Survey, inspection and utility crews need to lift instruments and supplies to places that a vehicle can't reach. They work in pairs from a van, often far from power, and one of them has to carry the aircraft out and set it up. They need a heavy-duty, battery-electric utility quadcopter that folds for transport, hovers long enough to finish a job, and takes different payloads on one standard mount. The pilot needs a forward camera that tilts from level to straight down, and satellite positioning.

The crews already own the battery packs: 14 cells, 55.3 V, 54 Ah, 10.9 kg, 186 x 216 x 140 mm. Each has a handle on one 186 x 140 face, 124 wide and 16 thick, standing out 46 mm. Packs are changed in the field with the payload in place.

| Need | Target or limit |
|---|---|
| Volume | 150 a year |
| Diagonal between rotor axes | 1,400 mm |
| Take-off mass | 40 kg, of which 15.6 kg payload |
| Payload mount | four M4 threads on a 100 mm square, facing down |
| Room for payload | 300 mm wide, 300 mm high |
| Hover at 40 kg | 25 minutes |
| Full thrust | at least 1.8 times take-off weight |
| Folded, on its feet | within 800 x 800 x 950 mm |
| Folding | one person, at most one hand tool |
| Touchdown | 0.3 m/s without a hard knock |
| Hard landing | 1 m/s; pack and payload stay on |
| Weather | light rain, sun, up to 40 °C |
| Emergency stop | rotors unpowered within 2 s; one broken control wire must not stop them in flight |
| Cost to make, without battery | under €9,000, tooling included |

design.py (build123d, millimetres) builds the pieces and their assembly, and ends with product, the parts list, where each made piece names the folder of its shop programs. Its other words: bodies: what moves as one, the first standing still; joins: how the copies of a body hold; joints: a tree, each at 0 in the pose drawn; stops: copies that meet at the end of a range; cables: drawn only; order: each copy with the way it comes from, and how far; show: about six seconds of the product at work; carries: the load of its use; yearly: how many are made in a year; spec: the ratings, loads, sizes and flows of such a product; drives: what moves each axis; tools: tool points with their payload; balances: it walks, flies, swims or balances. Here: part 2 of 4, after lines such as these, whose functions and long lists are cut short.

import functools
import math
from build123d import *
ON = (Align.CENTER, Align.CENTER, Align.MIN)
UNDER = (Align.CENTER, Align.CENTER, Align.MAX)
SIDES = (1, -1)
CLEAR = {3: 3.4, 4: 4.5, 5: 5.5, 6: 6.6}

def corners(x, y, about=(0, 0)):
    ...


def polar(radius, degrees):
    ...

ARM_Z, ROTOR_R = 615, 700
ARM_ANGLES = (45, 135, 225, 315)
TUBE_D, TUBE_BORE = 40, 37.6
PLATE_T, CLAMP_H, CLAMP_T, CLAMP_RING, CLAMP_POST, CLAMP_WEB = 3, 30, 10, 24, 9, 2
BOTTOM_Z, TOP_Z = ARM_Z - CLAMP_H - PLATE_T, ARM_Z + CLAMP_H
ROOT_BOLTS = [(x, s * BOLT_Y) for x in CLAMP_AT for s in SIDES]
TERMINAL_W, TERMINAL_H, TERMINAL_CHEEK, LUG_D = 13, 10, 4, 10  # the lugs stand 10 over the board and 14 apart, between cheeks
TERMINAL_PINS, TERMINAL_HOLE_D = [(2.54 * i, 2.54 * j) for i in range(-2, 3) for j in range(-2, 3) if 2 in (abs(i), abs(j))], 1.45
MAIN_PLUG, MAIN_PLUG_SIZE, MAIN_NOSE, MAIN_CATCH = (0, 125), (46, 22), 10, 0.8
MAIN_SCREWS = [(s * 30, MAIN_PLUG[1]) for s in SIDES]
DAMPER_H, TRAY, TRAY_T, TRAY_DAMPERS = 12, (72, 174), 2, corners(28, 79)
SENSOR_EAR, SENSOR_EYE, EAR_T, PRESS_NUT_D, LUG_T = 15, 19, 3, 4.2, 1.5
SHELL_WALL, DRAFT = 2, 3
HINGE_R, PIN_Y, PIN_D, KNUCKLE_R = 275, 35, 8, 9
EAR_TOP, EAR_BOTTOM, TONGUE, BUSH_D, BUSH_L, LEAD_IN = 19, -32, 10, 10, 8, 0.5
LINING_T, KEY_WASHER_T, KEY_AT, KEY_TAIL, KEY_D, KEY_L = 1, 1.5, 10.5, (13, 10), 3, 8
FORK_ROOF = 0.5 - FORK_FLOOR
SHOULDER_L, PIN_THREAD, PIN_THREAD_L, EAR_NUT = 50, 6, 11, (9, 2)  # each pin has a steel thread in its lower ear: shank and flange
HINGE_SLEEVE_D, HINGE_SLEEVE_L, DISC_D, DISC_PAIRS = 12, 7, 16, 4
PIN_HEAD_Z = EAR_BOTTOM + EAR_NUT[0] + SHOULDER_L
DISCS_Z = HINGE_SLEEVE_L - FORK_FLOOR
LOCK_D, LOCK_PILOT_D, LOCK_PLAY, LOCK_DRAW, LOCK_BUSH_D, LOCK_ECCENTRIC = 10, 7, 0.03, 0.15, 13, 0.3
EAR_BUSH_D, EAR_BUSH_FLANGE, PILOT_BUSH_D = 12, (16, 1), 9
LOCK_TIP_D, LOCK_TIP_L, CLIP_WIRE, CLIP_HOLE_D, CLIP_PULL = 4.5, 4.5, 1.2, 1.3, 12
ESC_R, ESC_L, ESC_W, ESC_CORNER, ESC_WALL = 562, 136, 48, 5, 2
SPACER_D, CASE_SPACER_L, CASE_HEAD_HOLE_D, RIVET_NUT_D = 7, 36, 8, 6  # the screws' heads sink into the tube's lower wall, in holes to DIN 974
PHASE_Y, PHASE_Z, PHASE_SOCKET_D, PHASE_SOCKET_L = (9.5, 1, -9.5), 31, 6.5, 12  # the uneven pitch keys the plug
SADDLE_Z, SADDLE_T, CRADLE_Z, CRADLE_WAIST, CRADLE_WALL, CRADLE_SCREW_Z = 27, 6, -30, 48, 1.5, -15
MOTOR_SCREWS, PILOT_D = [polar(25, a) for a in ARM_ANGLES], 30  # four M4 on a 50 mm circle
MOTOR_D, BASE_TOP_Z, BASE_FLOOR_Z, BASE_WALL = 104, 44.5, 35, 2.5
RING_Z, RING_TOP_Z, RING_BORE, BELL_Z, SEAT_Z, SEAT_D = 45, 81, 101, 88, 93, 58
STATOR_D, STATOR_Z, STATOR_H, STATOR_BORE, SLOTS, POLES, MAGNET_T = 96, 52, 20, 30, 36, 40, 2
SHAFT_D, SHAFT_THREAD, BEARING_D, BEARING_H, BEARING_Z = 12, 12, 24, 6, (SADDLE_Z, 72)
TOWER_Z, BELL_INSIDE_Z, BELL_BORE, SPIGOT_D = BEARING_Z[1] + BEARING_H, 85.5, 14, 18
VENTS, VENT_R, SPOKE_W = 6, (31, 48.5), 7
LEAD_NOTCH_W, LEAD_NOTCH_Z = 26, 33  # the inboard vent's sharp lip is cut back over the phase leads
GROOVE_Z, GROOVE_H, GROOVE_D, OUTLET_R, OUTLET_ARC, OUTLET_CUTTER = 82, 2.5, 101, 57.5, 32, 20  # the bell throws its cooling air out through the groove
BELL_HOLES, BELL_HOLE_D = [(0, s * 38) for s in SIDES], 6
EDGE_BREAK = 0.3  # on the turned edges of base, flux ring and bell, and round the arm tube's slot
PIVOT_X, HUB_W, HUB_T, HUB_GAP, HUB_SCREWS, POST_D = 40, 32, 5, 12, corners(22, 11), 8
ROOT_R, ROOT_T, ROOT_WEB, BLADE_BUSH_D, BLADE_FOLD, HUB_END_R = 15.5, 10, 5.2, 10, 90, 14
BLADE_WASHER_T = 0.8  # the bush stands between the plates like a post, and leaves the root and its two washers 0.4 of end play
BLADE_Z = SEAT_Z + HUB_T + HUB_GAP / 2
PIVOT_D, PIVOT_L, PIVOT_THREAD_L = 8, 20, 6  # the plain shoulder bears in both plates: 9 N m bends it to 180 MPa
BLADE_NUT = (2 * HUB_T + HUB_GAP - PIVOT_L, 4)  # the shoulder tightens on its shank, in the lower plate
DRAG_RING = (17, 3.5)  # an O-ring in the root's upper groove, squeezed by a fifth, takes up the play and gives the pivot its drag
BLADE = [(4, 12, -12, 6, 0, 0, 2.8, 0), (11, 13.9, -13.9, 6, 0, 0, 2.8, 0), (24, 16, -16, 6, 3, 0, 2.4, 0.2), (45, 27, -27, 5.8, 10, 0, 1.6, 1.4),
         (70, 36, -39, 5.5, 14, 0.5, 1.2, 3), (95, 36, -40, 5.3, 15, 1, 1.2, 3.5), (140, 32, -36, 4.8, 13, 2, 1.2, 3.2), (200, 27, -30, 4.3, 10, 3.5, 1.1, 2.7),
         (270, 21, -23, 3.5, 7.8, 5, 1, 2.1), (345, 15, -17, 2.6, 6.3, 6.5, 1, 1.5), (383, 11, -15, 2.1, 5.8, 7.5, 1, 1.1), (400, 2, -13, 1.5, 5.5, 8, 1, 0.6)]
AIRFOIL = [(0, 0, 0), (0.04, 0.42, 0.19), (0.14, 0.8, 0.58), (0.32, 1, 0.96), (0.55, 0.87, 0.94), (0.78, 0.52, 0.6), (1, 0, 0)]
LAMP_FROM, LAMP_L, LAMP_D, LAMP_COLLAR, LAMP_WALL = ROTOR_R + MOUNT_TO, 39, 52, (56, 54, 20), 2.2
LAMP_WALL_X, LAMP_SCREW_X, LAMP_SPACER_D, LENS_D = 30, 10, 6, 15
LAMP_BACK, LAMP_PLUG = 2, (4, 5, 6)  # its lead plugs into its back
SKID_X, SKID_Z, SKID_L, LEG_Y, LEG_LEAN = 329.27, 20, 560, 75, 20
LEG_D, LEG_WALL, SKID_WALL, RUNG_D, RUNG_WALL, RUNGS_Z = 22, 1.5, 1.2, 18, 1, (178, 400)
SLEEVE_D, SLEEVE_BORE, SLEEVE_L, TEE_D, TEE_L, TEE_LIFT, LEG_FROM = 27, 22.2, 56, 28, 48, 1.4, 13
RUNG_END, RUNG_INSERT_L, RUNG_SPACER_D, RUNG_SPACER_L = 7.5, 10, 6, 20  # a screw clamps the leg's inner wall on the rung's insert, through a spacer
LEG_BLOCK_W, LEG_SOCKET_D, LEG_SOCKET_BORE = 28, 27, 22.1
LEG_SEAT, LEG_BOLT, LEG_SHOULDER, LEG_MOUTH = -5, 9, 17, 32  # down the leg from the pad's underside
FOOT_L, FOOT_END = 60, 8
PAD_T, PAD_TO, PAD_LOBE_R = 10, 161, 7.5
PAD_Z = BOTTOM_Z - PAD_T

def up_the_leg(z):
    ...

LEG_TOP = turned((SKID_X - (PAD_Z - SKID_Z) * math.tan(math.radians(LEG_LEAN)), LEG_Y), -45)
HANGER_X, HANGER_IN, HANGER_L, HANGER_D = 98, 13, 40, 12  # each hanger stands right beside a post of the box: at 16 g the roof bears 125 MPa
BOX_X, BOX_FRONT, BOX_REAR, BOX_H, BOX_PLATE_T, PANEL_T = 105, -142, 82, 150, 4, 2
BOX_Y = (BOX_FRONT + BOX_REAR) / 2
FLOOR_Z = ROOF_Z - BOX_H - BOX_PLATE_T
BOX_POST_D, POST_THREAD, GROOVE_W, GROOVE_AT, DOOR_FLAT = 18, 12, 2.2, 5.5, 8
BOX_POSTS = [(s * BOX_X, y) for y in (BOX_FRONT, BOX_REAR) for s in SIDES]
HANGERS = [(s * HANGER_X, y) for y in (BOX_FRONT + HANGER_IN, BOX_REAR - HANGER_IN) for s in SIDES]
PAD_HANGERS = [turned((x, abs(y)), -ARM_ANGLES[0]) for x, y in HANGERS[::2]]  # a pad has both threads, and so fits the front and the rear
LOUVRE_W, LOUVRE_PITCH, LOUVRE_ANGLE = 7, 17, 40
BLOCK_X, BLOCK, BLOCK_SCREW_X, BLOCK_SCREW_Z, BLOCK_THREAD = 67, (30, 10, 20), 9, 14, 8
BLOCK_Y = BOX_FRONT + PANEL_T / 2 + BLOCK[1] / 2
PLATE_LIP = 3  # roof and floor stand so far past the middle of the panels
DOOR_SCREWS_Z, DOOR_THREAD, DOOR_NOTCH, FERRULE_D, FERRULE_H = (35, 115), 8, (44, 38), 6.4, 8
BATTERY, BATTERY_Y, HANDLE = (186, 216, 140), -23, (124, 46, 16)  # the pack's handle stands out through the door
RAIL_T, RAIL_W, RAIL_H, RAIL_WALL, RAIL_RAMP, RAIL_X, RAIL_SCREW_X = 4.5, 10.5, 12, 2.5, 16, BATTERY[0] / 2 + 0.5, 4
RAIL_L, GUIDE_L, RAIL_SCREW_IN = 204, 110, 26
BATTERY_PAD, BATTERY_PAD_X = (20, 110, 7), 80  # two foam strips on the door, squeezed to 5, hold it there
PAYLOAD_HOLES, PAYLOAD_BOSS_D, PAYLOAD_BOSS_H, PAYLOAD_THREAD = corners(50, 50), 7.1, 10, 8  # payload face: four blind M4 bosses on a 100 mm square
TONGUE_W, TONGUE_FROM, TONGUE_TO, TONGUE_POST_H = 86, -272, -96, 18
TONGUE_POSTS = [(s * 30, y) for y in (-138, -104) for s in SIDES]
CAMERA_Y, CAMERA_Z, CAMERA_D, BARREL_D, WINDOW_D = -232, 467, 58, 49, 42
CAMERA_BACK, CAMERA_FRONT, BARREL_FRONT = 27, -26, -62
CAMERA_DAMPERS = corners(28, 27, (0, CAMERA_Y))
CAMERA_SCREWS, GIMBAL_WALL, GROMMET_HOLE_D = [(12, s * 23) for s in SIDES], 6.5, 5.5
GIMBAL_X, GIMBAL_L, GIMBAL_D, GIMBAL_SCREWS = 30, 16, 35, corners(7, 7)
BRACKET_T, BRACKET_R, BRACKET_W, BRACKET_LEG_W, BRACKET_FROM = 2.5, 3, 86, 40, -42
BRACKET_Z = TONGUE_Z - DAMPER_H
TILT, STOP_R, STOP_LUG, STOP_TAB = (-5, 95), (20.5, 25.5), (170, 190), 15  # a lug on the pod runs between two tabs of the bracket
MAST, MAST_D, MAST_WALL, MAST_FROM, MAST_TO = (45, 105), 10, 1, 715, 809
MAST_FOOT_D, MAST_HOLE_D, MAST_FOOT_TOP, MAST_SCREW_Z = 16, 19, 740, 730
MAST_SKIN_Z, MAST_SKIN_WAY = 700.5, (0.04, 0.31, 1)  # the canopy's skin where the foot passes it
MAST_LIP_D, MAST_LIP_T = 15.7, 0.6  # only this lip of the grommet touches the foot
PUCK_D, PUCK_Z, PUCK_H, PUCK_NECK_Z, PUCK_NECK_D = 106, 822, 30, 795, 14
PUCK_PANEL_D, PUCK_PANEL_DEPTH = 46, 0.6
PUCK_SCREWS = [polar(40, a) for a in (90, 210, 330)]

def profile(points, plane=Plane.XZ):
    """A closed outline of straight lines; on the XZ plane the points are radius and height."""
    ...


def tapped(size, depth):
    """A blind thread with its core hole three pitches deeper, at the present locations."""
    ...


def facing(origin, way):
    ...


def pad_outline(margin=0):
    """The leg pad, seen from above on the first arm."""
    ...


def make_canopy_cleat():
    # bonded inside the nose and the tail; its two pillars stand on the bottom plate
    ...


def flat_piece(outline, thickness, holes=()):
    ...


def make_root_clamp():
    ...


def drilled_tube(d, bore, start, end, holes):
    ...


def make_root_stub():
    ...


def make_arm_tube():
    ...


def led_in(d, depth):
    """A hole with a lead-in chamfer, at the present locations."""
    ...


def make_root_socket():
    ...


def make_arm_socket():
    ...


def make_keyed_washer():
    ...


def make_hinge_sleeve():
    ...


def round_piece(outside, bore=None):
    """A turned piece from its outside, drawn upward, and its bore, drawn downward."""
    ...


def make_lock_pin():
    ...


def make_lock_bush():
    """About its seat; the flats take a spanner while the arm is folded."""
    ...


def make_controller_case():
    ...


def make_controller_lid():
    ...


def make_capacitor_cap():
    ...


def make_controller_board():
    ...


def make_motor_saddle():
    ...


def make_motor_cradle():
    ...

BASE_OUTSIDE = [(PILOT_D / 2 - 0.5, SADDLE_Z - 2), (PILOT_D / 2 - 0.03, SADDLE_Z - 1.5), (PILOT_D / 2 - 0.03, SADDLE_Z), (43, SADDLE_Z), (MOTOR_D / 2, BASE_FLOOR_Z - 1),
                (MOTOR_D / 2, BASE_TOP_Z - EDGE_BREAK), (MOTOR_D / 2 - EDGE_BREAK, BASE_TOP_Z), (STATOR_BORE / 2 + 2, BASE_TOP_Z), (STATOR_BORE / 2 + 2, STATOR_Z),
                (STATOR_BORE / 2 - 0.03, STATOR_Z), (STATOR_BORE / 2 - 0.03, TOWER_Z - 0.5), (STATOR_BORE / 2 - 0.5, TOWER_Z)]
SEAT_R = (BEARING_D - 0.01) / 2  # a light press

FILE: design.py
BASE_BORE = [(SEAT_R + 0.4, TOWER_Z), (SEAT_R, TOWER_Z - 0.4), (SEAT_R, BEARING_Z[1]), (10.5, BEARING_Z[1]), (10.5, SADDLE_Z + BEARING_H),
             (SEAT_R, SADDLE_Z + BEARING_H), (SEAT_R, SADDLE_Z - 1.6), (SEAT_R + 0.4, SADDLE_Z - 2)]


def base_well():
    with BuildSketch() as sketch:
        Circle(MOTOR_D / 2 - BASE_WALL)
        Circle(STATOR_BORE / 2 + 2.5, mode=Mode.SUBTRACT)
    return sketch.sketch


def base_vents():
    """Six windows between spokes; the phase leads come in by the inboard one."""
    with BuildSketch() as sketch:
        Circle(VENT_R[1])
        Circle(VENT_R[0], mode=Mode.SUBTRACT)
        with PolarLocations(sum(VENT_R) / 2, VENTS, start_angle=180 / VENTS):
            Rectangle(30, SPOKE_W, mode=Mode.SUBTRACT)
        fillet(sketch.vertices().filter_by(lambda v: abs(v.Y) > 1), 6.2)
    return sketch.sketch


def base_notch():
    """The phase leads' way under the rim; the round corners lie in the air."""
    with BuildSketch() as sketch:
        with Locations((-VENT_R[1], 0)):
            RectangleRounded(20, LEAD_NOTCH_W, 6.2)
    return sketch.sketch


def make_motor_base():
    with BuildPart() as part:
        revolve(profile(BASE_OUTSIDE + BASE_BORE), Axis.Z)
        extrude(Plane.XY.offset(BASE_FLOOR_Z) * base_well(), BASE_TOP_Z - BASE_FLOOR_Z, mode=Mode.SUBTRACT)
        extrude(base_vents(), BASE_FLOOR_Z + 1, mode=Mode.SUBTRACT)
        extrude(base_notch(), LEAD_NOTCH_Z, mode=Mode.SUBTRACT)
        with Locations(*MOTOR_SCREWS):
            Hole(2)
    return part.part


BELL_RIM = [(RING_BORE / 2 - 0.5, RING_TOP_Z - 4), (RING_BORE / 2 - 0.03, RING_TOP_Z - 3.5), (RING_BORE / 2 - 0.03, RING_TOP_Z),
            (MOTOR_D / 2 - EDGE_BREAK, RING_TOP_Z), (MOTOR_D / 2, RING_TOP_Z + EDGE_BREAK)]
BELL_GROOVE = [(MOTOR_D / 2, GROOVE_Z - EDGE_BREAK), (MOTOR_D / 2 - EDGE_BREAK, GROOVE_Z), (GROOVE_D / 2, GROOVE_Z),
               (GROOVE_D / 2, GROOVE_Z + GROOVE_H), (MOTOR_D / 2 - EDGE_BREAK, GROOVE_Z + GROOVE_H), (MOTOR_D / 2, GROOVE_Z + GROOVE_H + EDGE_BREAK)]
BELL_TOP = [(MOTOR_D / 2, BELL_Z - 1), (MOTOR_D / 2 - 1, BELL_Z), (SEAT_D / 2, BELL_Z), (SEAT_D / 2, SEAT_Z - 0.5), (SEAT_D / 2 - 0.5, SEAT_Z)]
BELL_INSIDE = [(BELL_BORE / 2 + 0.7, SEAT_Z), (BELL_BORE / 2, SEAT_Z - 0.7), (BELL_BORE / 2, BELL_INSIDE_Z), (48.5, BELL_INSIDE_Z), (48.5, RING_TOP_Z - 4)]


def make_motor_bell():
    with BuildPart() as part:
        revolve(profile(BELL_RIM + BELL_GROOVE + BELL_TOP + BELL_INSIDE), Axis.Z)
        with Locations(*[(*p, SEAT_Z) for p in HUB_SCREWS]):  # propeller seat, four M4 on 44 x 22
            Hole(2, 10)
        with Locations(*[(*p, BELL_Z) for p in BELL_HOLES]):
            Hole(BELL_HOLE_D / 2, 4)
        with BuildSketch(Plane.XY.offset(GROOVE_Z)):
            for k in range(VENTS):
                SlotArc(Edge.make_circle(OUTLET_R, start_angle=360 * k / VENTS, end_angle=360 * k / VENTS + OUTLET_ARC), OUTLET_CUTTER)
        extrude(amount=GROOVE_H, mode=Mode.SUBTRACT)
    return part.part


FLUX_OUTSIDE = [(MOTOR_D / 2 - EDGE_BREAK, RING_Z), (MOTOR_D / 2, RING_Z + EDGE_BREAK), (MOTOR_D / 2, RING_TOP_Z - EDGE_BREAK), (MOTOR_D / 2 - EDGE_BREAK, RING_TOP_Z)]
FLUX_BORE = [(RING_BORE / 2 + EDGE_BREAK, RING_TOP_Z), (RING_BORE / 2, RING_TOP_Z - EDGE_BREAK), (RING_BORE / 2, RING_Z + EDGE_BREAK), (RING_BORE / 2 + EDGE_BREAK, RING_Z)]


def make_flux_ring():
    return round_piece(FLUX_OUTSIDE, FLUX_BORE)


# The head carries the thrust out of the bell and centres the propeller; the seat under it is 0.04 tight in the bell.
SHAFT = [(SHAFT_D / 2 - 0.5, SADDLE_Z), (SHAFT_D / 2, SADDLE_Z + 0.5), (SHAFT_D / 2, TOWER_Z + 0.5), (BELL_BORE / 2 - 0.1, TOWER_Z + 0.5), (BELL_BORE / 2 - 0.1, BELL_INSIDE_Z - 0.5),
         (BELL_BORE / 2 + 0.02, BELL_INSIDE_Z), (BELL_BORE / 2 + 0.02, SEAT_Z - 0.5), (BELL_BORE / 2 + 0.5, SEAT_Z), (SPIGOT_D / 2 - 0.03, SEAT_Z), (SPIGOT_D / 2 - 0.03, SEAT_Z + 3.5), (SPIGOT_D / 2 - 0.5, SEAT_Z + 4)]


def make_motor_shaft():
    with BuildPart() as part:
        add(round_piece(SHAFT))
        with Locations((0, 0, SADDLE_Z)):
            tapped(5, SHAFT_THREAD)
    return part.part


def sleeve(d, bore, length):
    return round_piece([(d / 2, 0), (d / 2, length)], [(bore / 2, length), (bore / 2, 0)])


RETAINER = (15, 5.3, 2)  # DIN 7349


def make_stator_core():
    with BuildPart() as part:
        with BuildSketch():
            Circle(34)
            Circle(30, mode=Mode.SUBTRACT)
            Circle(STATOR_BORE / 2 + 3)
            with PolarLocations(24, 6):
                Rectangle(14, 4)
            with PolarLocations(40, SLOTS):
                Rectangle(13, 3)
            with PolarLocations(STATOR_D / 2 - 0.9, SLOTS):
                Rectangle(1.6, 6.4)
            Circle(STATOR_BORE / 2, mode=Mode.SUBTRACT)
        extrude(amount=STATOR_H)
    return part.part


def make_stator_winding():
    with BuildPart() as part:
        with PolarLocations(40.5, SLOTS):
            with Locations((0, 0, STATOR_H / 2)):
                Box(10, 5.8, STATOR_H + 7)
                Box(10, 3, STATOR_H, mode=Mode.SUBTRACT)
        with BuildSketch(Plane.XY.offset(-4.5)):
            Circle(42)
            Circle(37, mode=Mode.SUBTRACT)
        extrude(amount=2)
    return part.part


def make_magnet_set():
    with BuildPart() as part:
        with BuildSketch():
            Circle(RING_BORE / 2 - 0.03)
            Circle(RING_BORE / 2 - MAGNET_T, mode=Mode.SUBTRACT)
        extrude(amount=STATOR_H + 2)
        with PolarLocations(RING_BORE / 2 - 1, POLES):
            Box(4, 1.2, STATOR_H, align=ON, mode=Mode.SUBTRACT)
    return part.part


# ---------------------------------------------------------------- propeller

def hub_outline():
    with BuildSketch() as sketch:
        with BuildLine():
            for s in SIDES:
                Polyline(*[(s * x, s * y) for x, y in ((PIVOT_X, HUB_END_R), (26, HUB_W / 2), (-26, HUB_W / 2), (-PIVOT_X, HUB_END_R))])
                ThreePointArc((s * PIVOT_X, HUB_END_R), (s * (PIVOT_X + HUB_END_R), 0), (s * PIVOT_X, -HUB_END_R))
        make_face()
    return sketch.sketch


HUB_HOLES = [(HUB_SCREWS, CLEAR[4]), ([(s * 20, 0) for s in SIDES], 9), ([(s * PIVOT_X, 0) for s in SIDES], PIVOT_D), ([(0, 0)], SPIGOT_D)]
HUB_POST = (POST_D, CLEAR[4], HUB_GAP)
BLADE_BUSH = (BLADE_BUSH_D, PIVOT_D + 0.03, HUB_GAP)
BLADE_WASHER = (2 * HUB_END_R, BLADE_BUSH_D + 0.2, BLADE_WASHER_T)


def make_hub_plate():
    return flat_piece(hub_outline(), HUB_T, HUB_HOLES)


def mean_line(row, hand):
    """Points midway between the skins, from the leading to the trailing edge."""
    x, lead, trail, _, pitch, z, _, camber = row
    a, b = (Vector(x, hand * y, z + y * math.tan(math.radians(pitch))) for y in (lead, trail))
    return [a + (b - a) * u + Vector(0, 0, camber * arch) for u, _, arch in AIRFOIL]


def blade_section(row):
    thickness, land = row[3], row[6]
    skins = [[point + Vector(0, 0, way * (land + (thickness - land) * h) / 2) for point, (_, h, _) in zip(mean_line(row, 1), AIRFOIL)] for way in SIDES]
    top, bottom = (Edge.make_spline(points, parameters=[u ** 0.7 for u, _, _ in AIRFOIL]) for points in skins)
    return Face(Wire([top, Edge.make_line(skins[0][-1], skins[1][-1]), bottom, Edge.make_line(skins[1][0], skins[0][0])]))


@functools.cache
def make_blade_ccw():
    half = ROOT_T / 2
    with BuildPart() as part:
        loft([blade_section(row) for row in BLADE])
        revolve(profile([(0, -half), (ROOT_R - 0.2, -half), (ROOT_R, 0), (ROOT_R - 0.2, half), (0, half)], Plane.YZ), Axis.Z)
        for s in SIDES:  # the root is cored from both sides
            revolve(profile([(7.9, s * (half + 1)), (8.1, s * ROOT_WEB / 2), (12.4, s * ROOT_WEB / 2), (12.6, s * (half + 1))], Plane.YZ), Axis.Z, mode=Mode.SUBTRACT)
        Cylinder(BLADE_BUSH_D / 2 + 0.12, 2 * ROOT_T, mode=Mode.SUBTRACT)
    return part.part


def make_blade_cw():
    with BuildPart() as part:
        mirror(make_blade_ccw(), Plane.XZ)
    return part.part


def lamp_form(inset):
    """The lamp's collar and its bezel with the reflector, as a solid so far inside the skin."""
    (width, height, collar), r, front, dish = LAMP_COLLAR, LAMP_D / 2 - inset, LAMP_L - inset, LAMP_WALL_X + LAMP_WALL - inset
    bevel = 2.5 - 0.6 * inset
    with BuildPart() as form:
        with BuildSketch(Plane.YZ):
            RectangleRounded(width - 2 * inset, height - 2 * inset, 16 - inset)
        extrude(amount=collar - inset, taper=1)
        revolve(profile([(1, 0), (1, r + 0.5), (front - bevel, r), (front, r - bevel), (front, 19 + inset / 3), (dish, 10 + inset / 3), (dish, 0)], Plane.XY), Axis.X)
    return form.part


@functools.cache
def lamp_moulding():
    with BuildPart() as ribs:  # they centre it on the tube
        for angle in (60, 150, 210, 300):
            for x, thickness, r in ((0, 1, TUBE_D / 2 + 0.25), (LAMP_L, 1.75, TUBE_D / 2 - 0.25)):
                with BuildSketch(Plane.YZ.offset(x)):
                    with Locations(polar(r, angle - 90)):
                        Rectangle(15, thickness, rotation=angle - 90, align=(Align.MIN, Align.CENTER))
            loft()
        add(lamp_form(0), mode=Mode.INTERSECT)
    with BuildPart() as part:
        add(lamp_form(0))
        add(lamp_form(LAMP_WALL), mode=Mode.SUBTRACT)
        add(ribs.part)
        with Locations(facing((LAMP_L, 0, 0), (1, 0, 0))):
            Hole(LENS_D / 2 + 0.2)
    return part.part


def make_lamp_housing():
    with BuildPart() as part:
        add(lamp_moulding())
        with Locations((LAMP_SCREW_X, 0, -LAMP_COLLAR[1] / 2)):  # the screw tightens on a spacer, which pins the housing
            Hole(LAMP_SPACER_D / 2 + 0.1, 5)
    return part.part


# ---------------------------------------------------------------- landing gear

def socket_plane(down):
    """Square to the leg, so far down it from the pad's underside. Its z runs down the leg, and its x along the skid."""
    lean = math.radians(LEG_LEAN)
    way = Vector(*polar(math.sin(lean), -ARM_ANGLES[0]), -math.cos(lean))
    return Plane(Vector(*LEG_TOP) + way * down, (*polar(1, ARM_ANGLES[0]), 0), way)


def socket_outline():
    """The block under the pad that holds the leaning socket."""
    with BuildSketch() as sketch:
        ends = [Vector(*tuple(socket_plane(down).origin)[:2]) for down in (LEG_SEAT, LEG_MOUTH)]
        with Locations((ends[0] + ends[1]) / 2):
            SlotCenterToCenter((ends[1] - ends[0]).length, LEG_BLOCK_W, rotation=-ARM_ANGLES[0])
    return sketch.sketch


@functools.cache
def make_leg_pad():
    """The four root bolts screw into it. The leg stands in its socket on a cross bolt, so a ladder comes off by two bolts."""
    with BuildPart() as part:
        extrude(socket_outline(), -LEG_MOUTH)
        split(bisect_by=socket_plane(LEG_SHOULDER), keep=Keep.BOTTOM)
        with Locations(socket_plane(LEG_SHOULDER)):
            Cylinder(LEG_SOCKET_D / 2, LEG_MOUTH - LEG_SHOULDER, align=ON)
        extrude(pad_outline(), PAD_T)
        extrude(pad_window(), PAD_T, mode=Mode.SUBTRACT)
        with Locations(socket_plane(LEG_MOUTH)):
            led_in(LEG_SOCKET_BORE, LEG_MOUTH - LEG_SEAT)
        with Locations(facing(socket_plane(LEG_BOLT).origin, socket_plane(LEG_BOLT).x_dir)):
            Cylinder(CLEAR[4] / 2, LEG_BLOCK_W + 4, mode=Mode.SUBTRACT)
        for points, d in ((ROOT_BOLTS, 4), (PAD_HANGERS, 5)):
            with Locations(*[(*p, PAD_T) for p in points]):
                Hole(d / 2, PAD_T)
    return part.part


def make_mirrored_leg_pad():
    with BuildPart() as part:
        mirror(make_leg_pad(), Plane.XZ)
    return part.part


def pad_window():
    with BuildSketch() as sketch:
        with Locations((117, 6)):
            RectangleRounded(38, 34, 10)
    return sketch.sketch


RUNGS_AT, LEG_TO, LEG_BOLT_AT = [up_the_leg(z) for z in RUNGS_Z], up_the_leg(PAD_Z) - LEG_SEAT, up_the_leg(PAD_Z) - LEG_BOLT
LEG_HOLES = [*[(x, side, d) for x in RUNGS_AT for side, d in ((1, RUNG_SPACER_D + 0.1), (-1, CLEAR[4]))], *[(LEG_BOLT_AT, side, CLEAR[4]) for side in SIDES]]


def make_leg():
    """Along x from the skid's axis. The holes for the rungs' screws and the cross bolt lie where a landing doesn't strain it."""
    return drilled_tube(LEG_D, LEG_D - 2 * LEG_WALL, LEG_FROM, LEG_TO, LEG_HOLES)


def make_rung():
    with BuildPart() as part:
        add(drilled_tube(RUNG_D, RUNG_D - 2 * RUNG_WALL, RUNG_END - LEG_Y, LEG_Y - RUNG_END, []))
        with Locations(*[(s * LEG_Y, 0) for s in SIDES]):
            Hole(LEG_D / 2)
    return part.part


def make_leg_sleeve():
    """A tee, bonded on the skid (along z) and on the leg, which stands on its shoulder. It is thinnest toward the ground."""
    with BuildPart() as part:
        with Locations((TEE_LIFT, 0)):
            Cylinder(TEE_D / 2, TEE_L)
        with Locations(facing((TEE_LIFT, 0, 0), (1, 0, 0))):
            Cylinder(SLEEVE_D / 2, SLEEVE_L - TEE_LIFT, align=ON)
        fillet(part.edges().filter_by(GeomType.BSPLINE), 4)
        chamfer(part.edges().filter_by(GeomType.CIRCLE).filter_by(lambda edge: edge.radius > SLEEVE_BORE / 2), 0.5)
        with Locations(*[facing((0, 0, s * TEE_L / 2), (0, 0, s)) for s in SIDES]):
            led_in(SLEEVE_BORE, TEE_L / 2)
        with Locations(facing((SLEEVE_L, 0, 0), (1, 0, 0))):
            led_in(SLEEVE_BORE, SLEEVE_L - LEG_FROM)
    return part.part


def make_skid():
    return drilled_tube(LEG_D, LEG_D - 2 * SKID_WALL, -SKID_L / 2, SKID_L / 2, [])


def skid_cap_form():
    with BuildPart() as form:
        Cone(SKID_Z, SKID_Z - 0.6, FOOT_L, align=ON)
        fillet(form.edges().sort_by(Axis.Z)[-1], 12)
    return form.part


def make_skid_cap():
    """Its bore is 0.6 tight on the skid."""
    with BuildPart() as part:
        add(skid_cap_form())
        Cylinder(LEG_D / 2 - 0.3, FOOT_L - FOOT_END, align=ON, mode=Mode.SUBTRACT)
    return part.part


# ---------------------------------------------------------------- battery box

HANGER = [(HANGER_D / 2 - 0.5, 0), (HANGER_D / 2, 0.5), (HANGER_D / 2, HANGER_L), (2, HANGER_L), (2, HANGER_L + 1.6), (2.5, HANGER_L + 1.6), (2.5, HANGER_L + 8.4), (1.9, HANGER_L + 9)]
HANGER_FLATS, HANGER_THREAD = (10, 14, 22), 12  # flats: across, from, length


def make_box_hanger():
    across, start, length = HANGER_FLATS
    with BuildPart() as part:
        add(round_piece(HANGER))
        tapped(5, HANGER_THREAD)
        with Locations(*[(s * across, 0, start) for s in SIDES]):
            Box(across, 20, length, align=ON, mode=Mode.SUBTRACT)
    return part.part


def box_outline():
    """A round corner at each post; between them the sides and the front are set in."""
    with BuildSketch() as sketch:
        with Locations((0, BOX_FRONT - PLATE_LIP)):
            Rectangle(2 * (BOX_X + PLATE_LIP), BOX_REAR - BOX_FRONT + PLATE_LIP, align=(Align.CENTER, Align.MIN))
        with Locations((0, BOX_REAR)):
            SlotCenterToCenter(2 * BOX_X, BOX_POST_D)
        with Locations(*BOX_POSTS[:2]):
            Circle(BOX_POST_D / 2)
        fillet([v for v in sketch.vertices() if min(abs(abs(v.X) - BOX_X - PLATE_LIP), abs(v.Y - BOX_FRONT + PLATE_LIP)) < 0.01], 6)
    return sketch.sketch


def roof_outline():
    with BuildSketch() as sketch:
        add(box_outline())
        with Locations((0, -10)):
            RectangleRounded(164, 164, 16, mode=Mode.SUBTRACT)
    return sketch.sketch


def floor_outline():
    with BuildSketch() as sketch:
        add(box_outline())
        with Locations((0, 0)):
            RectangleRounded(80, 124, 12, mode=Mode.SUBTRACT)
        with Locations((0, -102)):
            RectangleRounded(150, 52, 12, mode=Mode.SUBTRACT)
        with Locations(*[(s * 71, 0) for s in SIDES]):
            RectangleRounded(24, 124, 10, mode=Mode.SUBTRACT)
    return sketch.sketch


BLOCKS = [(s * BLOCK_X, BLOCK_Y) for s in SIDES]
GUIDE_SCREWS, RAIL_SCREWS = (corners(RAIL_X + RAIL_SCREW_X, length / 2 - RAIL_SCREW_IN, (0, y)) for length, y in ((GUIDE_L, 0), (RAIL_L, BOX_Y)))

ROOF_HOLES, FLOOR_HOLES = [(BOX_POSTS + HANGERS, CLEAR[5]), (BLOCKS, CLEAR[4]), (GUIDE_SCREWS, CLEAR[3])], [(BOX_POSTS, CLEAR[5]), (RAIL_SCREWS, CLEAR[3])]


def make_box_roof():
    return flat_piece(roof_outline(), BOX_PLATE_T, [*ROOF_HOLES, (TONGUE_POSTS, 3)])


def make_box_floor():
    return flat_piece(floor_outline(), BOX_PLATE_T, [*FLOOR_HOLES, (PAYLOAD_HOLES, PAYLOAD_BOSS_D)])


def box_post(grooves):
    """Along x, about its middle, with grooves for the panels toward the given (y, z)."""
    with BuildPart() as part:
        Cylinder(BOX_POST_D / 2, BOX_H, rotation=(0, 90, 0))
        with Locations(*[facing((s * BOX_H / 2, 0, 0), (s, 0, 0)) for s in SIDES]):
            tapped(5, POST_THREAD)
        for y, z in grooves:
            with Locations(Plane(origin=(0, y * GROOVE_AT, z * GROOVE_AT), x_dir=(1, 0, 0), z_dir=(0, y, z))):
                Box(BOX_H, GROOVE_W, BOX_POST_D, align=ON, mode=Mode.SUBTRACT)
    return part.part


def make_front_post():
    return box_post([(0, 1), (1, 0)])


def make_rear_post():
    # a flat with two threads takes the door
    with BuildPart() as part:
        add(box_post([(0, -1)]))
        with Locations((0, 0, DOOR_FLAT)):
            Box(BOX_H, BOX_POST_D, 4, align=ON, mode=Mode.SUBTRACT)
        with Locations(*[(z - BOX_H / 2, 0, DOOR_FLAT) for z in DOOR_SCREWS_Z]):
            tapped(4, DOOR_THREAD)
    return part.part


def louvres(width, low, high):
    """The centre lines of slanted slots that fill a field."""
    way, lines = Vector(*polar(1, LOUVRE_ANGLE)), []
    for k in range(-8, 9):
        mid = Vector(0, (low + high) / 2) + Vector(*polar(k * LOUVRE_PITCH, LOUVRE_ANGLE + 90))
        start = max((-width / 2 - mid.X) / way.X, (low - mid.Y) / way.Y)
        end = min((width / 2 - mid.X) / way.X, (high - mid.Y) / way.Y)
        if end - start > LOUVRE_W:
            lines.append((mid + way * start, mid + way * end))
    return lines


def panel_outline(span, low, high):
    with BuildSketch() as sketch:
        with Locations((0, BOX_H / 2)):
            Rectangle(span - 2 * GROOVE_AT - 0.4, BOX_H - 0.2)
        for a, b in louvres(span - 36, low, high):
            with Locations((a + b) / 2):
                SlotCenterToCenter((b - a).length, LOUVRE_W, rotation=LOUVRE_ANGLE, mode=Mode.SUBTRACT)
    return sketch.sketch


FRONT_PANEL, SIDE_PANEL = (2 * BOX_X, 32, 122), (BOX_REAR - BOX_FRONT, 48, 126)
PANEL_HOLES = [(side * BLOCK_X + s * BLOCK_SCREW_X, BOX_H - BLOCK_SCREW_Z) for side in SIDES for s in SIDES]
DOOR_HOLES = [(s * BOX_X, z) for s in SIDES for z in DOOR_SCREWS_Z]


def make_front_panel():
    return flat_piece(panel_outline(*FRONT_PANEL), PANEL_T, [(PANEL_HOLES, CLEAR[3])])


def make_side_panel():
    return flat_piece(panel_outline(*SIDE_PANEL), PANEL_T)


def door_outline():
    with BuildSketch() as sketch:
        with Locations((0, BOX_H / 2)):
            RectangleRounded(2 * BOX_X + 16, BOX_H - 1, 5)
        with Locations((0, BOX_H)):
            RectangleRounded(DOOR_NOTCH[0], 2 * DOOR_NOTCH[1], 8, mode=Mode.SUBTRACT)
        with Locations((0, RAIL_T + BATTERY[2] / 2)):
            RectangleRounded(HANDLE[0] + 4, HANDLE[2] + 4, 4, mode=Mode.SUBTRACT)
        for a, b in louvres(HANDLE[0], 18, 50):
            with Locations((a + b) / 2):
                SlotCenterToCenter((b - a).length, LOUVRE_W, rotation=LOUVRE_ANGLE, mode=Mode.SUBTRACT)
    return sketch.sketch


def make_battery_door():
    return flat_piece(door_outline(), PANEL_T, [(DOOR_HOLES, FERRULE_D)])


def make_panel_block():
    """Ties the front panel to the roof, and is the battery's end stop."""
    with BuildPart() as part:
        Box(*BLOCK, align=UNDER)
        tapped(4, BLOCK_THREAD)
        with Locations(*[facing((s * BLOCK_SCREW_X, 0, -BLOCK_SCREW_Z), (0, 1, 0)) for s in SIDES]):
            Hole(1.5)
    return part.part


def rail(length):
    """An angle along y, with the pack's side at x = 0. Both ends are ramps, and its wall flares there."""
    end, bosses = length / 2, [(RAIL_SCREW_X, s * (length / 2 - RAIL_SCREW_IN)) for s in SIDES]
    flare = [(RAIL_WALL - 0.9, -end), (0, RAIL_RAMP - end), (0, end - RAIL_RAMP), (RAIL_WALL - 0.9, end), (RAIL_WALL, end), (RAIL_WALL, -end)]
    with BuildPart() as part:
        ramps = profile([(-end, 0), (end, 0), (end, 0.8), (end - RAIL_RAMP, RAIL_T), (RAIL_RAMP - end, RAIL_T), (-end, 0.8)], Plane.YZ.offset(-RAIL_W))
        extrude(ramps, RAIL_W + RAIL_WALL, dir=(1, 0, 0))
        extrude(profile(flare, Plane.XY), RAIL_H, dir=(0, 0, 1))
        with Locations(*bosses):
            Cylinder(3.5, RAIL_H, align=ON)
            Hole(1.15, RAIL_H)
    return part.part


def make_battery_rail():
    return rail(RAIL_L)


def make_battery_guide():
    return rail(GUIDE_L)


def battery_pad_outline():
    with BuildSketch() as sketch:
        RectangleRounded(*BATTERY_PAD[:2], 4)
    return sketch.sketch


def make_battery_pad():
    return flat_piece(battery_pad_outline(), BATTERY_PAD[2])


# ---------------------------------------------------------------- camera and mast

def tongue_outline():
    with BuildSketch() as sketch:
        with Locations((0, (TONGUE_FROM + TONGUE_TO) / 2)):
            RectangleRounded(TONGUE_W, TONGUE_TO - TONGUE_FROM, 8)
    return sketch.sketch


def make_camera_tongue():
    return flat_piece(tongue_outline(), PLATE_T, [(TONGUE_POSTS + CAMERA_DAMPERS, CLEAR[3])])


BRACKET_X, BRACKET_DROP = GIMBAL_X + GIMBAL_L, BRACKET_Z - CAMERA_Z
BRACKET_PLATE_TO = BRACKET_X - BRACKET_R - 4
BRACKET_BEND = (BRACKET_X - BRACKET_R, BRACKET_DROP - BRACKET_T - BRACKET_R)


def bracket_plate():
    with BuildSketch() as sketch:
        with Locations(((BRACKET_FROM + BRACKET_PLATE_TO) / 2, 0)):
            RectangleRounded(BRACKET_PLATE_TO - BRACKET_FROM, BRACKET_W, 6)
        Rectangle(BRACKET_BEND[0], BRACKET_LEG_W, align=(Align.MIN, Align.CENTER))
        with Locations(*[(x, y - CAMERA_Y) for x, y in CAMERA_DAMPERS]):
            Circle(CLEAR[3] / 2, mode=Mode.SUBTRACT)
    return sketch.sketch


def sector(inner, outer, start, end):
    with BuildSketch() as sketch:
        Circle(outer)
        Circle(inner, mode=Mode.SUBTRACT)
        Polygon((0, 0), polar(2 * outer, start), polar(2 * outer, end), align=None, mode=Mode.INTERSECT)
    return sketch.sketch


def bracket_leg():
    with BuildSketch() as sketch:
        Circle(BRACKET_LEG_W / 2)
        Rectangle(BRACKET_LEG_W, BRACKET_BEND[1], align=(Align.CENTER, Align.MIN))
        for start in (STOP_LUG[0] + TILT[0] - STOP_TAB, STOP_LUG[1] + TILT[1]):
            add(sector(GIMBAL_D / 2, STOP_R[1], start, start + STOP_TAB))
        Circle(GROMMET_HOLE_D / 2, mode=Mode.SUBTRACT)
        with Locations(*GIMBAL_SCREWS):
            Circle(CLEAR[3] / 2, mode=Mode.SUBTRACT)
    return sketch.sketch


def make_camera_bracket():
    """About the tilt axis: a plate under the dampers, with one leg bent down to the motor."""
    with BuildPart() as part:
        extrude(Plane.XY.offset(BRACKET_DROP - BRACKET_T) * bracket_plate(), BRACKET_T)
        with BuildSketch(Plane.XZ):
            with Locations(BRACKET_BEND):
                Circle(BRACKET_R + BRACKET_T)
                Circle(BRACKET_R, mode=Mode.SUBTRACT)
                Rectangle(10, 10, align=(Align.MIN, Align.MIN), mode=Mode.INTERSECT)
        extrude(amount=BRACKET_LEG_W / 2, both=True)
        extrude(Plane.YZ.offset(BRACKET_X) * bracket_leg(), BRACKET_T)
    return part.part


MODULE = (30, 40, 30)  # the camera block


@functools.cache
def camera_pod():
    r, barrel, pane = CAMERA_D / 2, BARREL_D / 2, WINDOW_D / 2
    with BuildPart() as part:
        revolve(profile([(0, CAMERA_BACK), (r - 6, CAMERA_BACK), (r, CAMERA_BACK - 6), (r, CAMERA_FRONT + 2), (r - 2, CAMERA_FRONT), (barrel, CAMERA_FRONT),
                         (barrel, BARREL_FRONT + 1.5), (barrel - 1.5, BARREL_FRONT), (0, BARREL_FRONT)], Plane.XY), Axis.Y)
        with Locations(facing((GIMBAL_X, 0, 0), (1, 0, 0))):
            Cylinder(GIMBAL_D / 2, 10, align=UNDER)
        revolve(profile([(0, CAMERA_BACK - 3), (r - 8, CAMERA_BACK - 3), (r - 4, CAMERA_BACK - 7), (r - 4, CAMERA_FRONT + 3), (pane - 1.5, CAMERA_FRONT + 3), (pane - 1.5, BARREL_FRONT + 3.3),
                         (pane + 0.2, BARREL_FRONT + 3.3), (pane + 0.2, BARREL_FRONT + 1.5), (pane - 1.5, BARREL_FRONT + 1.5), (pane - 1.5, BARREL_FRONT), (0, BARREL_FRONT)], Plane.XY), Axis.Y, mode=Mode.SUBTRACT)
        with Locations(*[facing((0, y, 0), (0, 1, 0)) for y in (-21, 21)]):  # two ribs hold the block
            Cylinder(r - 3.5, 6)
        with Locations(*[facing((0, y, z), (1, 0, 0)) for y, z in CAMERA_SCREWS]):
            Cylinder(4.2, 22)
        Box(MODULE[0] + 0.4, MODULE[1] + 0.4, MODULE[2] + 0.4, mode=Mode.SUBTRACT)
        with Locations(facing((0, -18, 0), (0, -1, 0))):
            Cylinder(13.5, 12, align=ON, mode=Mode.SUBTRACT)
        with Locations(facing((GIMBAL_X - GIMBAL_WALL, 0, 0), (1, 0, 0))):
            Cylinder(14, 5, align=UNDER, mode=Mode.SUBTRACT)
            Cylinder(14, 5, align=ON)
    return part.part


def make_camera_shell():
    """The half that the tilt motor carries."""
    with BuildPart() as part:
        add(camera_pod())
        split(bisect_by=Plane.YZ, keep=Keep.TOP)
        extrude(Plane.YZ.offset(BRACKET_X + BRACKET_T) * sector(*STOP_R, *STOP_LUG), BRACKET_X + BRACKET_T - CAMERA_D / 2 + 3, dir=(-1, 0, 0))
        with Locations(facing((GIMBAL_X, 0, 0), (1, 0, 0))):
            Hole(4, 10)
        with Locations(*[facing((GIMBAL_X, y, z), (1, 0, 0)) for y, z in GIMBAL_SCREWS]):
            Hole(CLEAR[3] / 2, 10)
        with Locations(*[facing((0, y, z), (1, 0, 0)) for y, z in CAMERA_SCREWS]):
            Hole(1.15, 8)
    return part.part


def make_camera_cover():
    with BuildPart() as part:
        add(camera_pod())
        split(bisect_by=Plane.YZ, keep=Keep.BOTTOM)
        with Locations(*[facing((-30, y, z), (-1, 0, 0)) for y, z in CAMERA_SCREWS]):
            CounterBoreHole(1.6, 3, 27)
    return part.part


FOOT_H, FOOT_SCREW_Z = MAST_FOOT_TOP - TOP_Z - PLATE_T, MAST_SCREW_Z - TOP_Z - PLATE_T
MAST_FOOT = [(4.3, -10), (5, -9.3), (5, -2), (4.3, -2), (4.3, 0), (10, 0), (10, 3), (MAST_FOOT_D / 2, 5), (MAST_FOOT_D / 2, FOOT_H - 1), (MAST_FOOT_D / 2 - 1, FOOT_H)]
MAST_SEAT_Z = MAST_FROM - TOP_Z - PLATE_T
MAST_FOOT_BORE = [(MAST_D / 2 + 0.1, FOOT_H), (MAST_D / 2 + 0.1, MAST_SEAT_Z), (4, MAST_SEAT_Z), (4, 30), (3, 30), (3, -10)]


def make_mast_foot():
    # hollow, with an M10 x 1 stud through the top plate
    with BuildPart() as part:
        add(round_piece(MAST_FOOT, MAST_FOOT_BORE))
        with Locations(facing((0, MAST_FOOT_D / 2, FOOT_SCREW_Z), (0, 1, 0))):
            Hole(1.5, 4.5)
    return part.part


def make_mast():
    return drilled_tube(MAST_D, MAST_D - 2 * MAST_WALL, 0, MAST_TO - MAST_FROM, [])


def puck_half(inset, way):
    """Half the puck's section: a flat crown that runs out in an ellipse."""
    r, h, flat = PUCK_D / 2 - inset, PUCK_H / 2 - inset, 24
    with BuildSketch(Plane.XZ) as sketch:
        with Locations((flat, 0)):
            Ellipse(r - flat, h)
        Rectangle(2 * flat, 2 * h)
        with Locations((PUCK_D / 2, way * PUCK_H / 2)):
            Rectangle(PUCK_D, PUCK_H, mode=Mode.INTERSECT)
    return sketch.sketch


def make_puck_base():
    with BuildPart() as part:
        revolve(puck_half(0, -1), Axis.Z)
        revolve(puck_half(2, -1), Axis.Z, mode=Mode.SUBTRACT)
        with Locations((0, 0, PUCK_NECK_Z - PUCK_Z)):
            Cone(PUCK_NECK_D / 2, 10, PUCK_Z - PUCK_NECK_Z - 8, align=ON)
            Cylinder(MAST_D / 2 + 0.1, MAST_TO - PUCK_NECK_Z, align=ON, mode=Mode.SUBTRACT)
        Hole(4)
        with Locations(*PUCK_SCREWS):
            Cylinder(4.5, 9.5, align=UNDER)
        with Locations(*[facing((*p, -PUCK_H / 2), (0, 0, -1)) for p in PUCK_SCREWS]):
            CounterBoreHole(1.6, 3, PUCK_H / 2 - 3)
    return part.part


def make_puck_dome():
    with BuildPart() as part:
        revolve(puck_half(0, 1), Axis.Z)
        revolve(puck_half(2, 1), Axis.Z, mode=Mode.SUBTRACT)
        with Locations((0, 0, PUCK_H / 2)):
            Hole(PUCK_PANEL_D / 2, PUCK_PANEL_DEPTH)
        with Locations(*PUCK_SCREWS):
            Cylinder(3.2, 10.2, align=ON)
            Hole(1.15, 8)
    return part.part


# ---------------------------------------------------------------- bought parts

def cap_screw(d, length):  # ISO 4762
    head, key = {3: (5.5, 2.5), 4: (7, 3), 5: (8.5, 4)}[d]
    with BuildPart() as part:
        add(round_piece([(d / 2 - 0.4, -length), (d / 2, 0.4 - length), (d / 2, 0), (head / 2, 0), (head / 2, 0.9 * d), (head / 2 - 0.1 * d, d)]))
        with BuildSketch(Plane.XY.offset(d)):
            RegularPolygon(key / 2, 6, major_radius=False)
        extrude(amount=-0.55 * d, mode=Mode.SUBTRACT)
    return part.part


def button_screw(d, length):  # ISO 7380
    head, key = {3: (5.7, 2), 4: (7.6, 2.5), 5: (9.5, 3), 6: (10.5, 4)}[d]
    with BuildPart() as part:
        add(round_piece([(d / 2 - 0.4, -length), (d / 2, 0.4 - length), (d / 2, 0), (head / 2, 0), (head / 2, 0.08 * d), (0.45 * head, 0.22 * d), (0.24 * head, 0.55 * d)]))
        with BuildSketch(Plane.XY.offset(0.55 * d)):
            RegularPolygon(key / 2, 6, major_radius=False)
        extrude(amount=-0.33 * d, mode=Mode.SUBTRACT)
    return part.part


def set_screw(d, length):  # ISO 4026
    with BuildPart() as part:
        add(round_piece([(0.38 * d, -length), (d / 2, 0.12 * d - length), (d / 2, 0)]))
        with BuildSketch():
            RegularPolygon(d / 4, 6, major_radius=False)
        extrude(amount=-0.39 * length, mode=Mode.SUBTRACT)
    return part.part


def tapping_screw(length):  # 2.9 across, pan head
    with BuildPart() as part:
        add(round_piece([(0.3, -length), (1.45, 2.3 - length), (1.45, 0), (2.75, 0), (2.75, 1.4), (1.8, 2.4)]))
        with Locations((0, 0, 2.4)):
            Box(3, 0.7, 2.4, mode=Mode.SUBTRACT)
            Box(0.7, 3, 2.4, mode=Mode.SUBTRACT)
    return part.part


def nut(d, flats, height, collar=0):
    with BuildPart() as part:
        with BuildSketch():
            RegularPolygon(flats / 2, 6, major_radius=False)
        extrude(amount=height)
        if collar:
            Cylinder(0.47 * flats, height + collar, align=ON)
        Hole(d / 2)
    return part.part


def standoff(length, stud=0):  # M3, 5.5 across flats
    with BuildPart() as part:
        with BuildSketch():
            RegularPolygon(2.75, 6, major_radius=False)
        extrude(amount=length)
        with Locations(*[(0, 0, z) for z in ((length,) if stud else (0, length))]):
            Hole(1.5, 9)
        if stud:
            Cylinder(1.5, stud, align=UNDER)
    return part.part


def make_damper():
    """A thin-walled ball between two threaded ends."""
    neck, boss, wall, belly = 4, 2.5, 0.6, 6.5
    with BuildPart() as part:
        with BuildSketch(Plane.XZ):
            with BuildLine():
                for inset, end in ((0, 1), (wall, 1.5)):
                    ThreePointArc((neck - inset / 2, end), (belly - inset, DAMPER_H / 2), (neck - inset / 2, DAMPER_H - end))
                for z, way in ((0, 1), (DAMPER_H, -1)):
                    Polyline(*[(r, z + way * h) for r, h in ((neck, 1), (neck, 0), (1.5, 0), (1.5, 4.6), (boss, 4.6), (boss, 1.5), (neck - wall / 2, 1.5))])
            make_face()
        revolve(axis=Axis.Z)
    return part.part


def shoulder_screw(length, thread_length):  # 8 across, M6
    thread, shoulder, tip = PIN_THREAD / 2, PIN_D / 2 - 0.015, -length - thread_length
    with BuildPart() as part:
        add(round_piece([(thread - 0.5, tip), (thread, tip + 0.5), (thread, -length), (shoulder - 0.2, -length), (shoulder, 0.2 - length), (shoulder, 0), (6.5, 0), (6.5, 5), (6, 5.5)]))
        with BuildSketch(Plane.XY.offset(5.5)):
            RegularPolygon(2, 6, major_radius=False)
        extrude(amount=-3.3, mode=Mode.SUBTRACT)
    return part.part


def pressed_nut(shank, height):  # M6; its knurled shank points down into a hole of 8
    with BuildPart() as part:
        add(nut(PIN_THREAD, 10, height))
        Cylinder(PIN_D / 2 + 0.02, shank, align=UNDER)
        Hole(PIN_THREAD / 2)
    return part.part


def flanged_sleeve(d, bore, length, flange, flange_t):
    return round_piece([(d / 2, -length), (d / 2, 0), (flange / 2, 0), (flange / 2, flange_t)], [(bore / 2, flange_t), (bore / 2, -length)])


def o_ring(bore, cord):
    with BuildPart() as part:
        Torus((bore + cord) / 2, cord / 2)
    return part.part


def lead_grommet(outside, leads):
    """A rubber plug, slit to a tight hole for each lead: (x, y) and diameter."""
    with BuildPart() as part:
        add(round_piece(outside))
        for point, size in leads:
            with Locations(point):
                Hole(size / 2)
    return part.part


def make_disc_springs():
    """Nested pairs, in series, as fitted; both ends bear at the bore."""
    r, bore, height = DISC_D / 2, PIN_D / 2 + 0.1, PIN_HEAD_Z - DISCS_Z
    seams = [point for k in range(1, DISC_PAIRS) for z in [k * height / DISC_PAIRS] for point in ((r, z - 0.2), (r - 0.6, z), (r, z + 0.2))]
    return round_piece([(r, 0), *seams, (r, height)], [(bore, height), (bore, 0)])


def make_lock_clip():
    """An R-clip: its straight leg lies along y, and its bow presses on the side of the pin's tip."""
    bow, eye, back = (LOCK_TIP_D + CLIP_WIRE) / 2 - 0.03, 2.5, 12
    with BuildPart() as part:
        with BuildLine() as wire:
            Line((0, -5), (0, back))
            ThreePointArc((0, back), (eye, back + eye), (2 * eye, back))
            Spline((2 * eye, back), (1.6, 4), (bow, 0), (1.6, -3.6), (2.4, -6), tangents=((0, -1), (0.6, -1)))
        with BuildSketch(facing((0, -5, 0), (0, 1, 0))):
            Circle(CLIP_WIRE / 2)
        sweep(path=wire.line)
    return part.part


def make_lamp():  # its socket opens toward -z
    width, length, depth = LAMP_PLUG
    with BuildPart() as part:
        add(round_piece([(16, -LAMP_BACK), (16, 0), (LENS_D / 2, 0), (LENS_D / 2, 4), (5, 7), (2, 8)]))
        with Locations((0, 0, -LAMP_BACK)):
            Box(width + 2, length + 2, depth - 2, align=UNDER)
            Box(width, length, depth, align=UNDER, mode=Mode.SUBTRACT)
    return part.part


def make_lamp_plug():
    width, length, depth = LAMP_PLUG
    with BuildPart() as part:
        Box(width + 0.04, length + 0.04, depth, align=UNDER)
    return part.part


def phase_connector(pole, low, high):
    """Three poles on one body, along z."""
    with BuildPart() as part:
        with BuildSketch(Plane.XY.offset(low)):
            SlotCenterToCenter(PHASE_Y[0] - PHASE_Y[-1], 7.4, rotation=90)
        extrude(amount=high - low)
        with Locations(*[(0, y) for y in PHASE_Y]):
            Hole(1.9)
            add(pole)
    return part.part


def unit(length, width, height, screws=(), radius=3):
    """A cased electronic unit, with sunk holes for M3 screws from above."""
    with BuildPart() as part:
        with BuildSketch():
            RectangleRounded(length, width, radius)
        extrude(amount=height)
        if screws:
            with Locations(*[(*p, height) for p in screws]):
                CounterBoreHole(CLEAR[3] / 2, 3.5, height - EAR_T)
    return part.part


def make_flight_controller():
    with BuildPart() as part:
        add(unit(44, 94, 17))
        with Locations((0, -18, 17)):
            add(unit(38, 38, 15))
    return part.part


def make_current_sensor():
    with BuildPart() as part:
        Box(2 * SENSOR_EAR + 8, 14, EAR_T, align=ON)
        Box(19, 14, SENSOR_EYE + 10, align=ON)
        with Locations(facing((0, 0, SENSOR_EYE), (0, 1, 0))):
            Hole(5.5)
        with Locations(*[(s * SENSOR_EAR, 0) for s in SIDES]):
            Hole(CLEAR[3] / 2)
    return part.part


def make_cable_lug():  # its barrel toward +y
    with BuildPart() as part:
        Cylinder(LUG_D / 2, LUG_T, align=ON)
        Box(8, 10, LUG_T, align=(Align.CENTER, Align.MIN, Align.MIN))
        with Locations(facing((0, 8, 4.5), (0, 1, 0))):
            Cylinder(4.2, 12, align=ON)
        Hole(2.65)
    return part.part


def make_lug_terminal():
    with BuildPart() as part:
        Box(TERMINAL_W, TERMINAL_W, TERMINAL_H + TERMINAL_CHEEK, align=ON)
        with Locations((0, 0, TERMINAL_H)):
            Box(LUG_D + 0.4, TERMINAL_W, TERMINAL_CHEEK, align=ON, mode=Mode.SUBTRACT)
        Hole(2.5)
        with Locations(*TERMINAL_PINS):
            Cylinder(TERMINAL_HOLE_D / 2 + 0.02, 3.5, align=UNDER)
    return part.part


def make_tie_mount():
    with BuildPart() as part:
        Box(12, 8, 11, align=ON)
        with Locations(facing((0, 0, 6), (0, 1, 0))):
            Hole(3.5)
    return part.part


def make_mast_grommet():
    """As it sits in the sloping canopy."""
    with BuildPart() as part:
        for d, bore, low, high in ((MAST_HOLE_D + 0.3, MAST_FOOT_D + 1.5, -SHELL_WALL - 1.5, 0), (MAST_HOLE_D + 3, MAST_FOOT_D + 1.5, 0, 1.2 - MAST_LIP_T), (MAST_HOLE_D + 3, MAST_LIP_D, 1.2 - MAST_LIP_T, 1.2)):
            with BuildPart():
                Cylinder(d / 2, 30)
                Hole(bore / 2)
                with Locations(facing((0, 0, 0), MAST_SKIN_WAY).offset(low)):
                    Box(40, 40, high - low, align=ON, mode=Mode.INTERSECT)
    return part.part


def make_arm_outlet():  # XT90, right-angled, its mouth toward +x
    with BuildPart() as part:
        with Locations((-13, 0, 0)):
            Box(26, 21, 10, align=ON)
        with Locations((0, 0, 5)):
            Box(20, 18, 7, mode=Mode.SUBTRACT)
    return part.part


def make_arm_plug():
    with BuildPart() as part:
        with Locations((5, 0, 5)):
            Box(10, 21, 10)
        with Locations((-4.5, 0, 5)):
            Box(9, 18.04, 7.04)
    return part.part


MAIN_MOUTH = (40, 17, 14)


def make_main_socket():  # panel mounted, its mouth downward, with a catch on each side
    length, width = MAIN_PLUG_SIZE
    with BuildPart() as part:
        with Locations((0, 0, -PLATE_T - MAIN_NOSE)):
            add(unit(length, width - 2 * MAIN_CATCH, MAIN_NOSE + 20, radius=4))
            Box(10, width, 3, align=ON)
        add(unit(2 * MAIN_SCREWS[0][0] + 8, width - 4, 6))
        with Locations((0, 0, -PLATE_T - MAIN_NOSE)):
            add(unit(*MAIN_MOUTH), mode=Mode.SUBTRACT)
        with Locations(*[(x, 0) for x, _ in MAIN_SCREWS]):
            Hole(1.5)
    return part.part


def make_main_plug():  # two latches rock on its sides: a squeeze on their tails lets go
    (length, width), side = MAIN_PLUG_SIZE, MAIN_PLUG_SIZE[1] / 2 + 0.2
    latch = [(side - 2, -16), (side - 2, -14), (side, -14), (side, 3.1), (side - MAIN_CATCH, 3.1), (side - MAIN_CATCH, 3.6), (side + 0.6, 6.5), (side + 1.4, 6.5),
             (side + 1.4, -16), (side + 3, -27), (side + 1.6, -27), (side, -16)]
    with BuildPart() as part:
        add(unit(MAIN_MOUTH[0] + 0.04, MAIN_MOUTH[1] + 0.04, MAIN_MOUTH[2] - 1))
        with Locations((0, 0, -30)):
            add(unit(length, width - 2 * MAIN_CATCH, 30, radius=4))
        for s in SIDES:
            extrude(profile([(s * y, z) for y, z in latch], Plane.YZ), 5, both=True)
    return part.part


def make_battery():
    width, reach, thickness = HANDLE
    with BuildPart() as part:
        Box(*BATTERY, align=ON)
        fillet(part.edges().filter_by(Axis.Y), 4)
        with BuildSketch(Plane.XY.offset(BATTERY[2] / 2)):
            with Locations((0, BATTERY[1] / 2)):
                RectangleRounded(width, 2 * reach, 16)
                RectangleRounded(width - 24, 2 * reach - 24, 6, mode=Mode.SUBTRACT)
        extrude(amount=thickness / 2, both=True)
    return part.part


def make_payload_boss():  # blind, its thread opening downward
    with BuildPart() as part:
        add(round_piece([(PAYLOAD_BOSS_D / 2 + 0.02, -PAYLOAD_BOSS_H), (PAYLOAD_BOSS_D / 2 + 0.02, BOX_PLATE_T), (4.5, BOX_PLATE_T), (4.5, BOX_PLATE_T + 1)]))
        with Locations((0, 0, -PAYLOAD_BOSS_H)):
            Hole(2, PAYLOAD_THREAD)
    return part.part


def make_gimbal_half(length):
    with BuildPart() as part:
        add(sleeve(GIMBAL_D, 7, length))
        with Locations(*GIMBAL_SCREWS):
            Hole(1.5, 5)
    return part.part


def make_camera_module():
    with BuildPart() as part:
        Box(*MODULE)
        with Locations(facing((0, -MODULE[1] / 2, 0), (0, -1, 0))):
            Cylinder(13, 36, align=ON)
    return part.part


if __name__ == "__main__":
    OVER = Rot(180, 0, 0)
    arms = [Rot(0, 0, angle) * Pos(0, 0, ARM_Z) for angle in ARM_ANGLES]
    hinges, controllers, motors = ([arm * Pos(r, 0, 0) for arm in arms] for r in (HINGE_R, ESC_R, ROTOR_R))
    rotors = [motor * Rot(0, 0, 90) for motor in motors]
    pivots = [[rotor * Rot(0, 0, turn) * Pos(PIVOT_X, 0, BLADE_Z) for turn in (0, 180)] for rotor in rotors]
    all_pivots = [pivot for pair in pivots for pivot in pair]
    ladders = [Rot(0, 0, turn) * Pos(SKID_X, 0, SKID_Z) * Rot(0, -LEG_LEAN, 0) for turn in (0, 180)]
    upright = Rot(0, -90, 0)
    legs = [at * Pos(0, s * LEG_Y, 0) * Plane((0, 0, 0), (0, 0, 1), (0, s, 0)).location for at in ladders for s in SIDES]  # x up the leg, z away from its twin
    spacer_z = math.sqrt(TUBE_BORE ** 2 - SPACER_D ** 2) / 2 - CASE_SPACER_L
    box = Pos(0, 0, FLOOR_Z + BOX_PLATE_T)
    door_y = BOX_REAR + DOOR_FLAT + PANEL_T
    camera = Pos(0, CAMERA_Y, CAMERA_Z)
    mast = Pos(*MAST, 0)
    deck = TOP_Z + PLATE_T

    clamp, root_socket, arm_socket, stub, arm_tube, lock_pin = make_root_clamp(), make_root_socket(), make_arm_socket(), make_root_stub(), make_arm_tube(), make_lock_pin()
    case, lid, cap, board = make_controller_case(), make_controller_lid(), make_capacitor_cap(), make_controller_board()
    saddle, cradle, base, bell, flux_ring, shaft, retainer = make_motor_saddle(), make_motor_cradle(), make_motor_base(), make_motor_bell(), make_flux_ring(), make_motor_shaft(), sleeve(*RETAINER)
    core, winding, magnets = make_stator_core(), make_stator_winding(), make_magnet_set()
    hub_plate, hub_post, bush, blade_washer, ccw, cw = make_hub_plate(), sleeve(*HUB_POST), sleeve(*BLADE_BUSH), sleeve(*BLADE_WASHER), make_blade_ccw(), make_blade_cw()
    lamp, pad, mirrored_pad, leg, rung, leg_sleeve, skid, skid_cap = make_lamp_housing(), make_leg_pad(), make_mirrored_leg_pad(), make_leg(), make_rung(), make_leg_sleeve(), make_skid(), make_skid_cap()
    cleat, hanger, front_post, rear_post, side_panel, block = make_canopy_cleat(), make_box_hanger(), make_front_post(), make_rear_post(), make_side_panel(), make_panel_block()
    cap_screw, button_screw, set_screw = map(functools.cache, (cap_screw, button_screw, set_screw))
    lock_bush, battery_rail, battery_guide, battery_pad = make_lock_bush(), make_battery_rail(), make_battery_guide(), make_battery_pad()
    tapper, damper, hinge_pin, blade_bolt = tapping_screw(9.5), make_damper(), shoulder_screw(SHOULDER_L, PIN_THREAD_L), shoulder_screw(PIVOT_L, PIVOT_THREAD_L)
    lock_clip, drag_ring, ear_nut, blade_nut = make_lock_clip(), o_ring(*DRAG_RING), pressed_nut(*EAR_NUT), pressed_nut(*BLADE_NUT)
    washer, insert, leg_nut, aerial_nut = sleeve(9, 4.3, 0.8), round_piece([(2.5, -6), (2.5, 0)], [(2, 0), (2, -6)]), nut(4, 7, 3.2, 1.8), nut(6, 10, 3.2)
    hinge_bush, hinge_sleeve, keyed_washer, discs = sleeve(BUSH_D + 0.04, PIN_D + 0.02, BUSH_L), make_hinge_sleeve(), make_keyed_washer(), make_disc_springs()
    lining, key_dowel = sleeve(2 * KNUCKLE_R, BUSH_D, LINING_T), round_piece([(KEY_D / 2, 0), (KEY_D / 2, KEY_L)])
    ear_bush, pilot_bush = flanged_sleeve(EAR_BUSH_D + 0.04, LOCK_D, EAR_TOP - FORK_ROOF, *EAR_BUSH_FLANGE), sleeve(PILOT_BUSH_D + 0.04, LOCK_PILOT_D, BUSH_L)
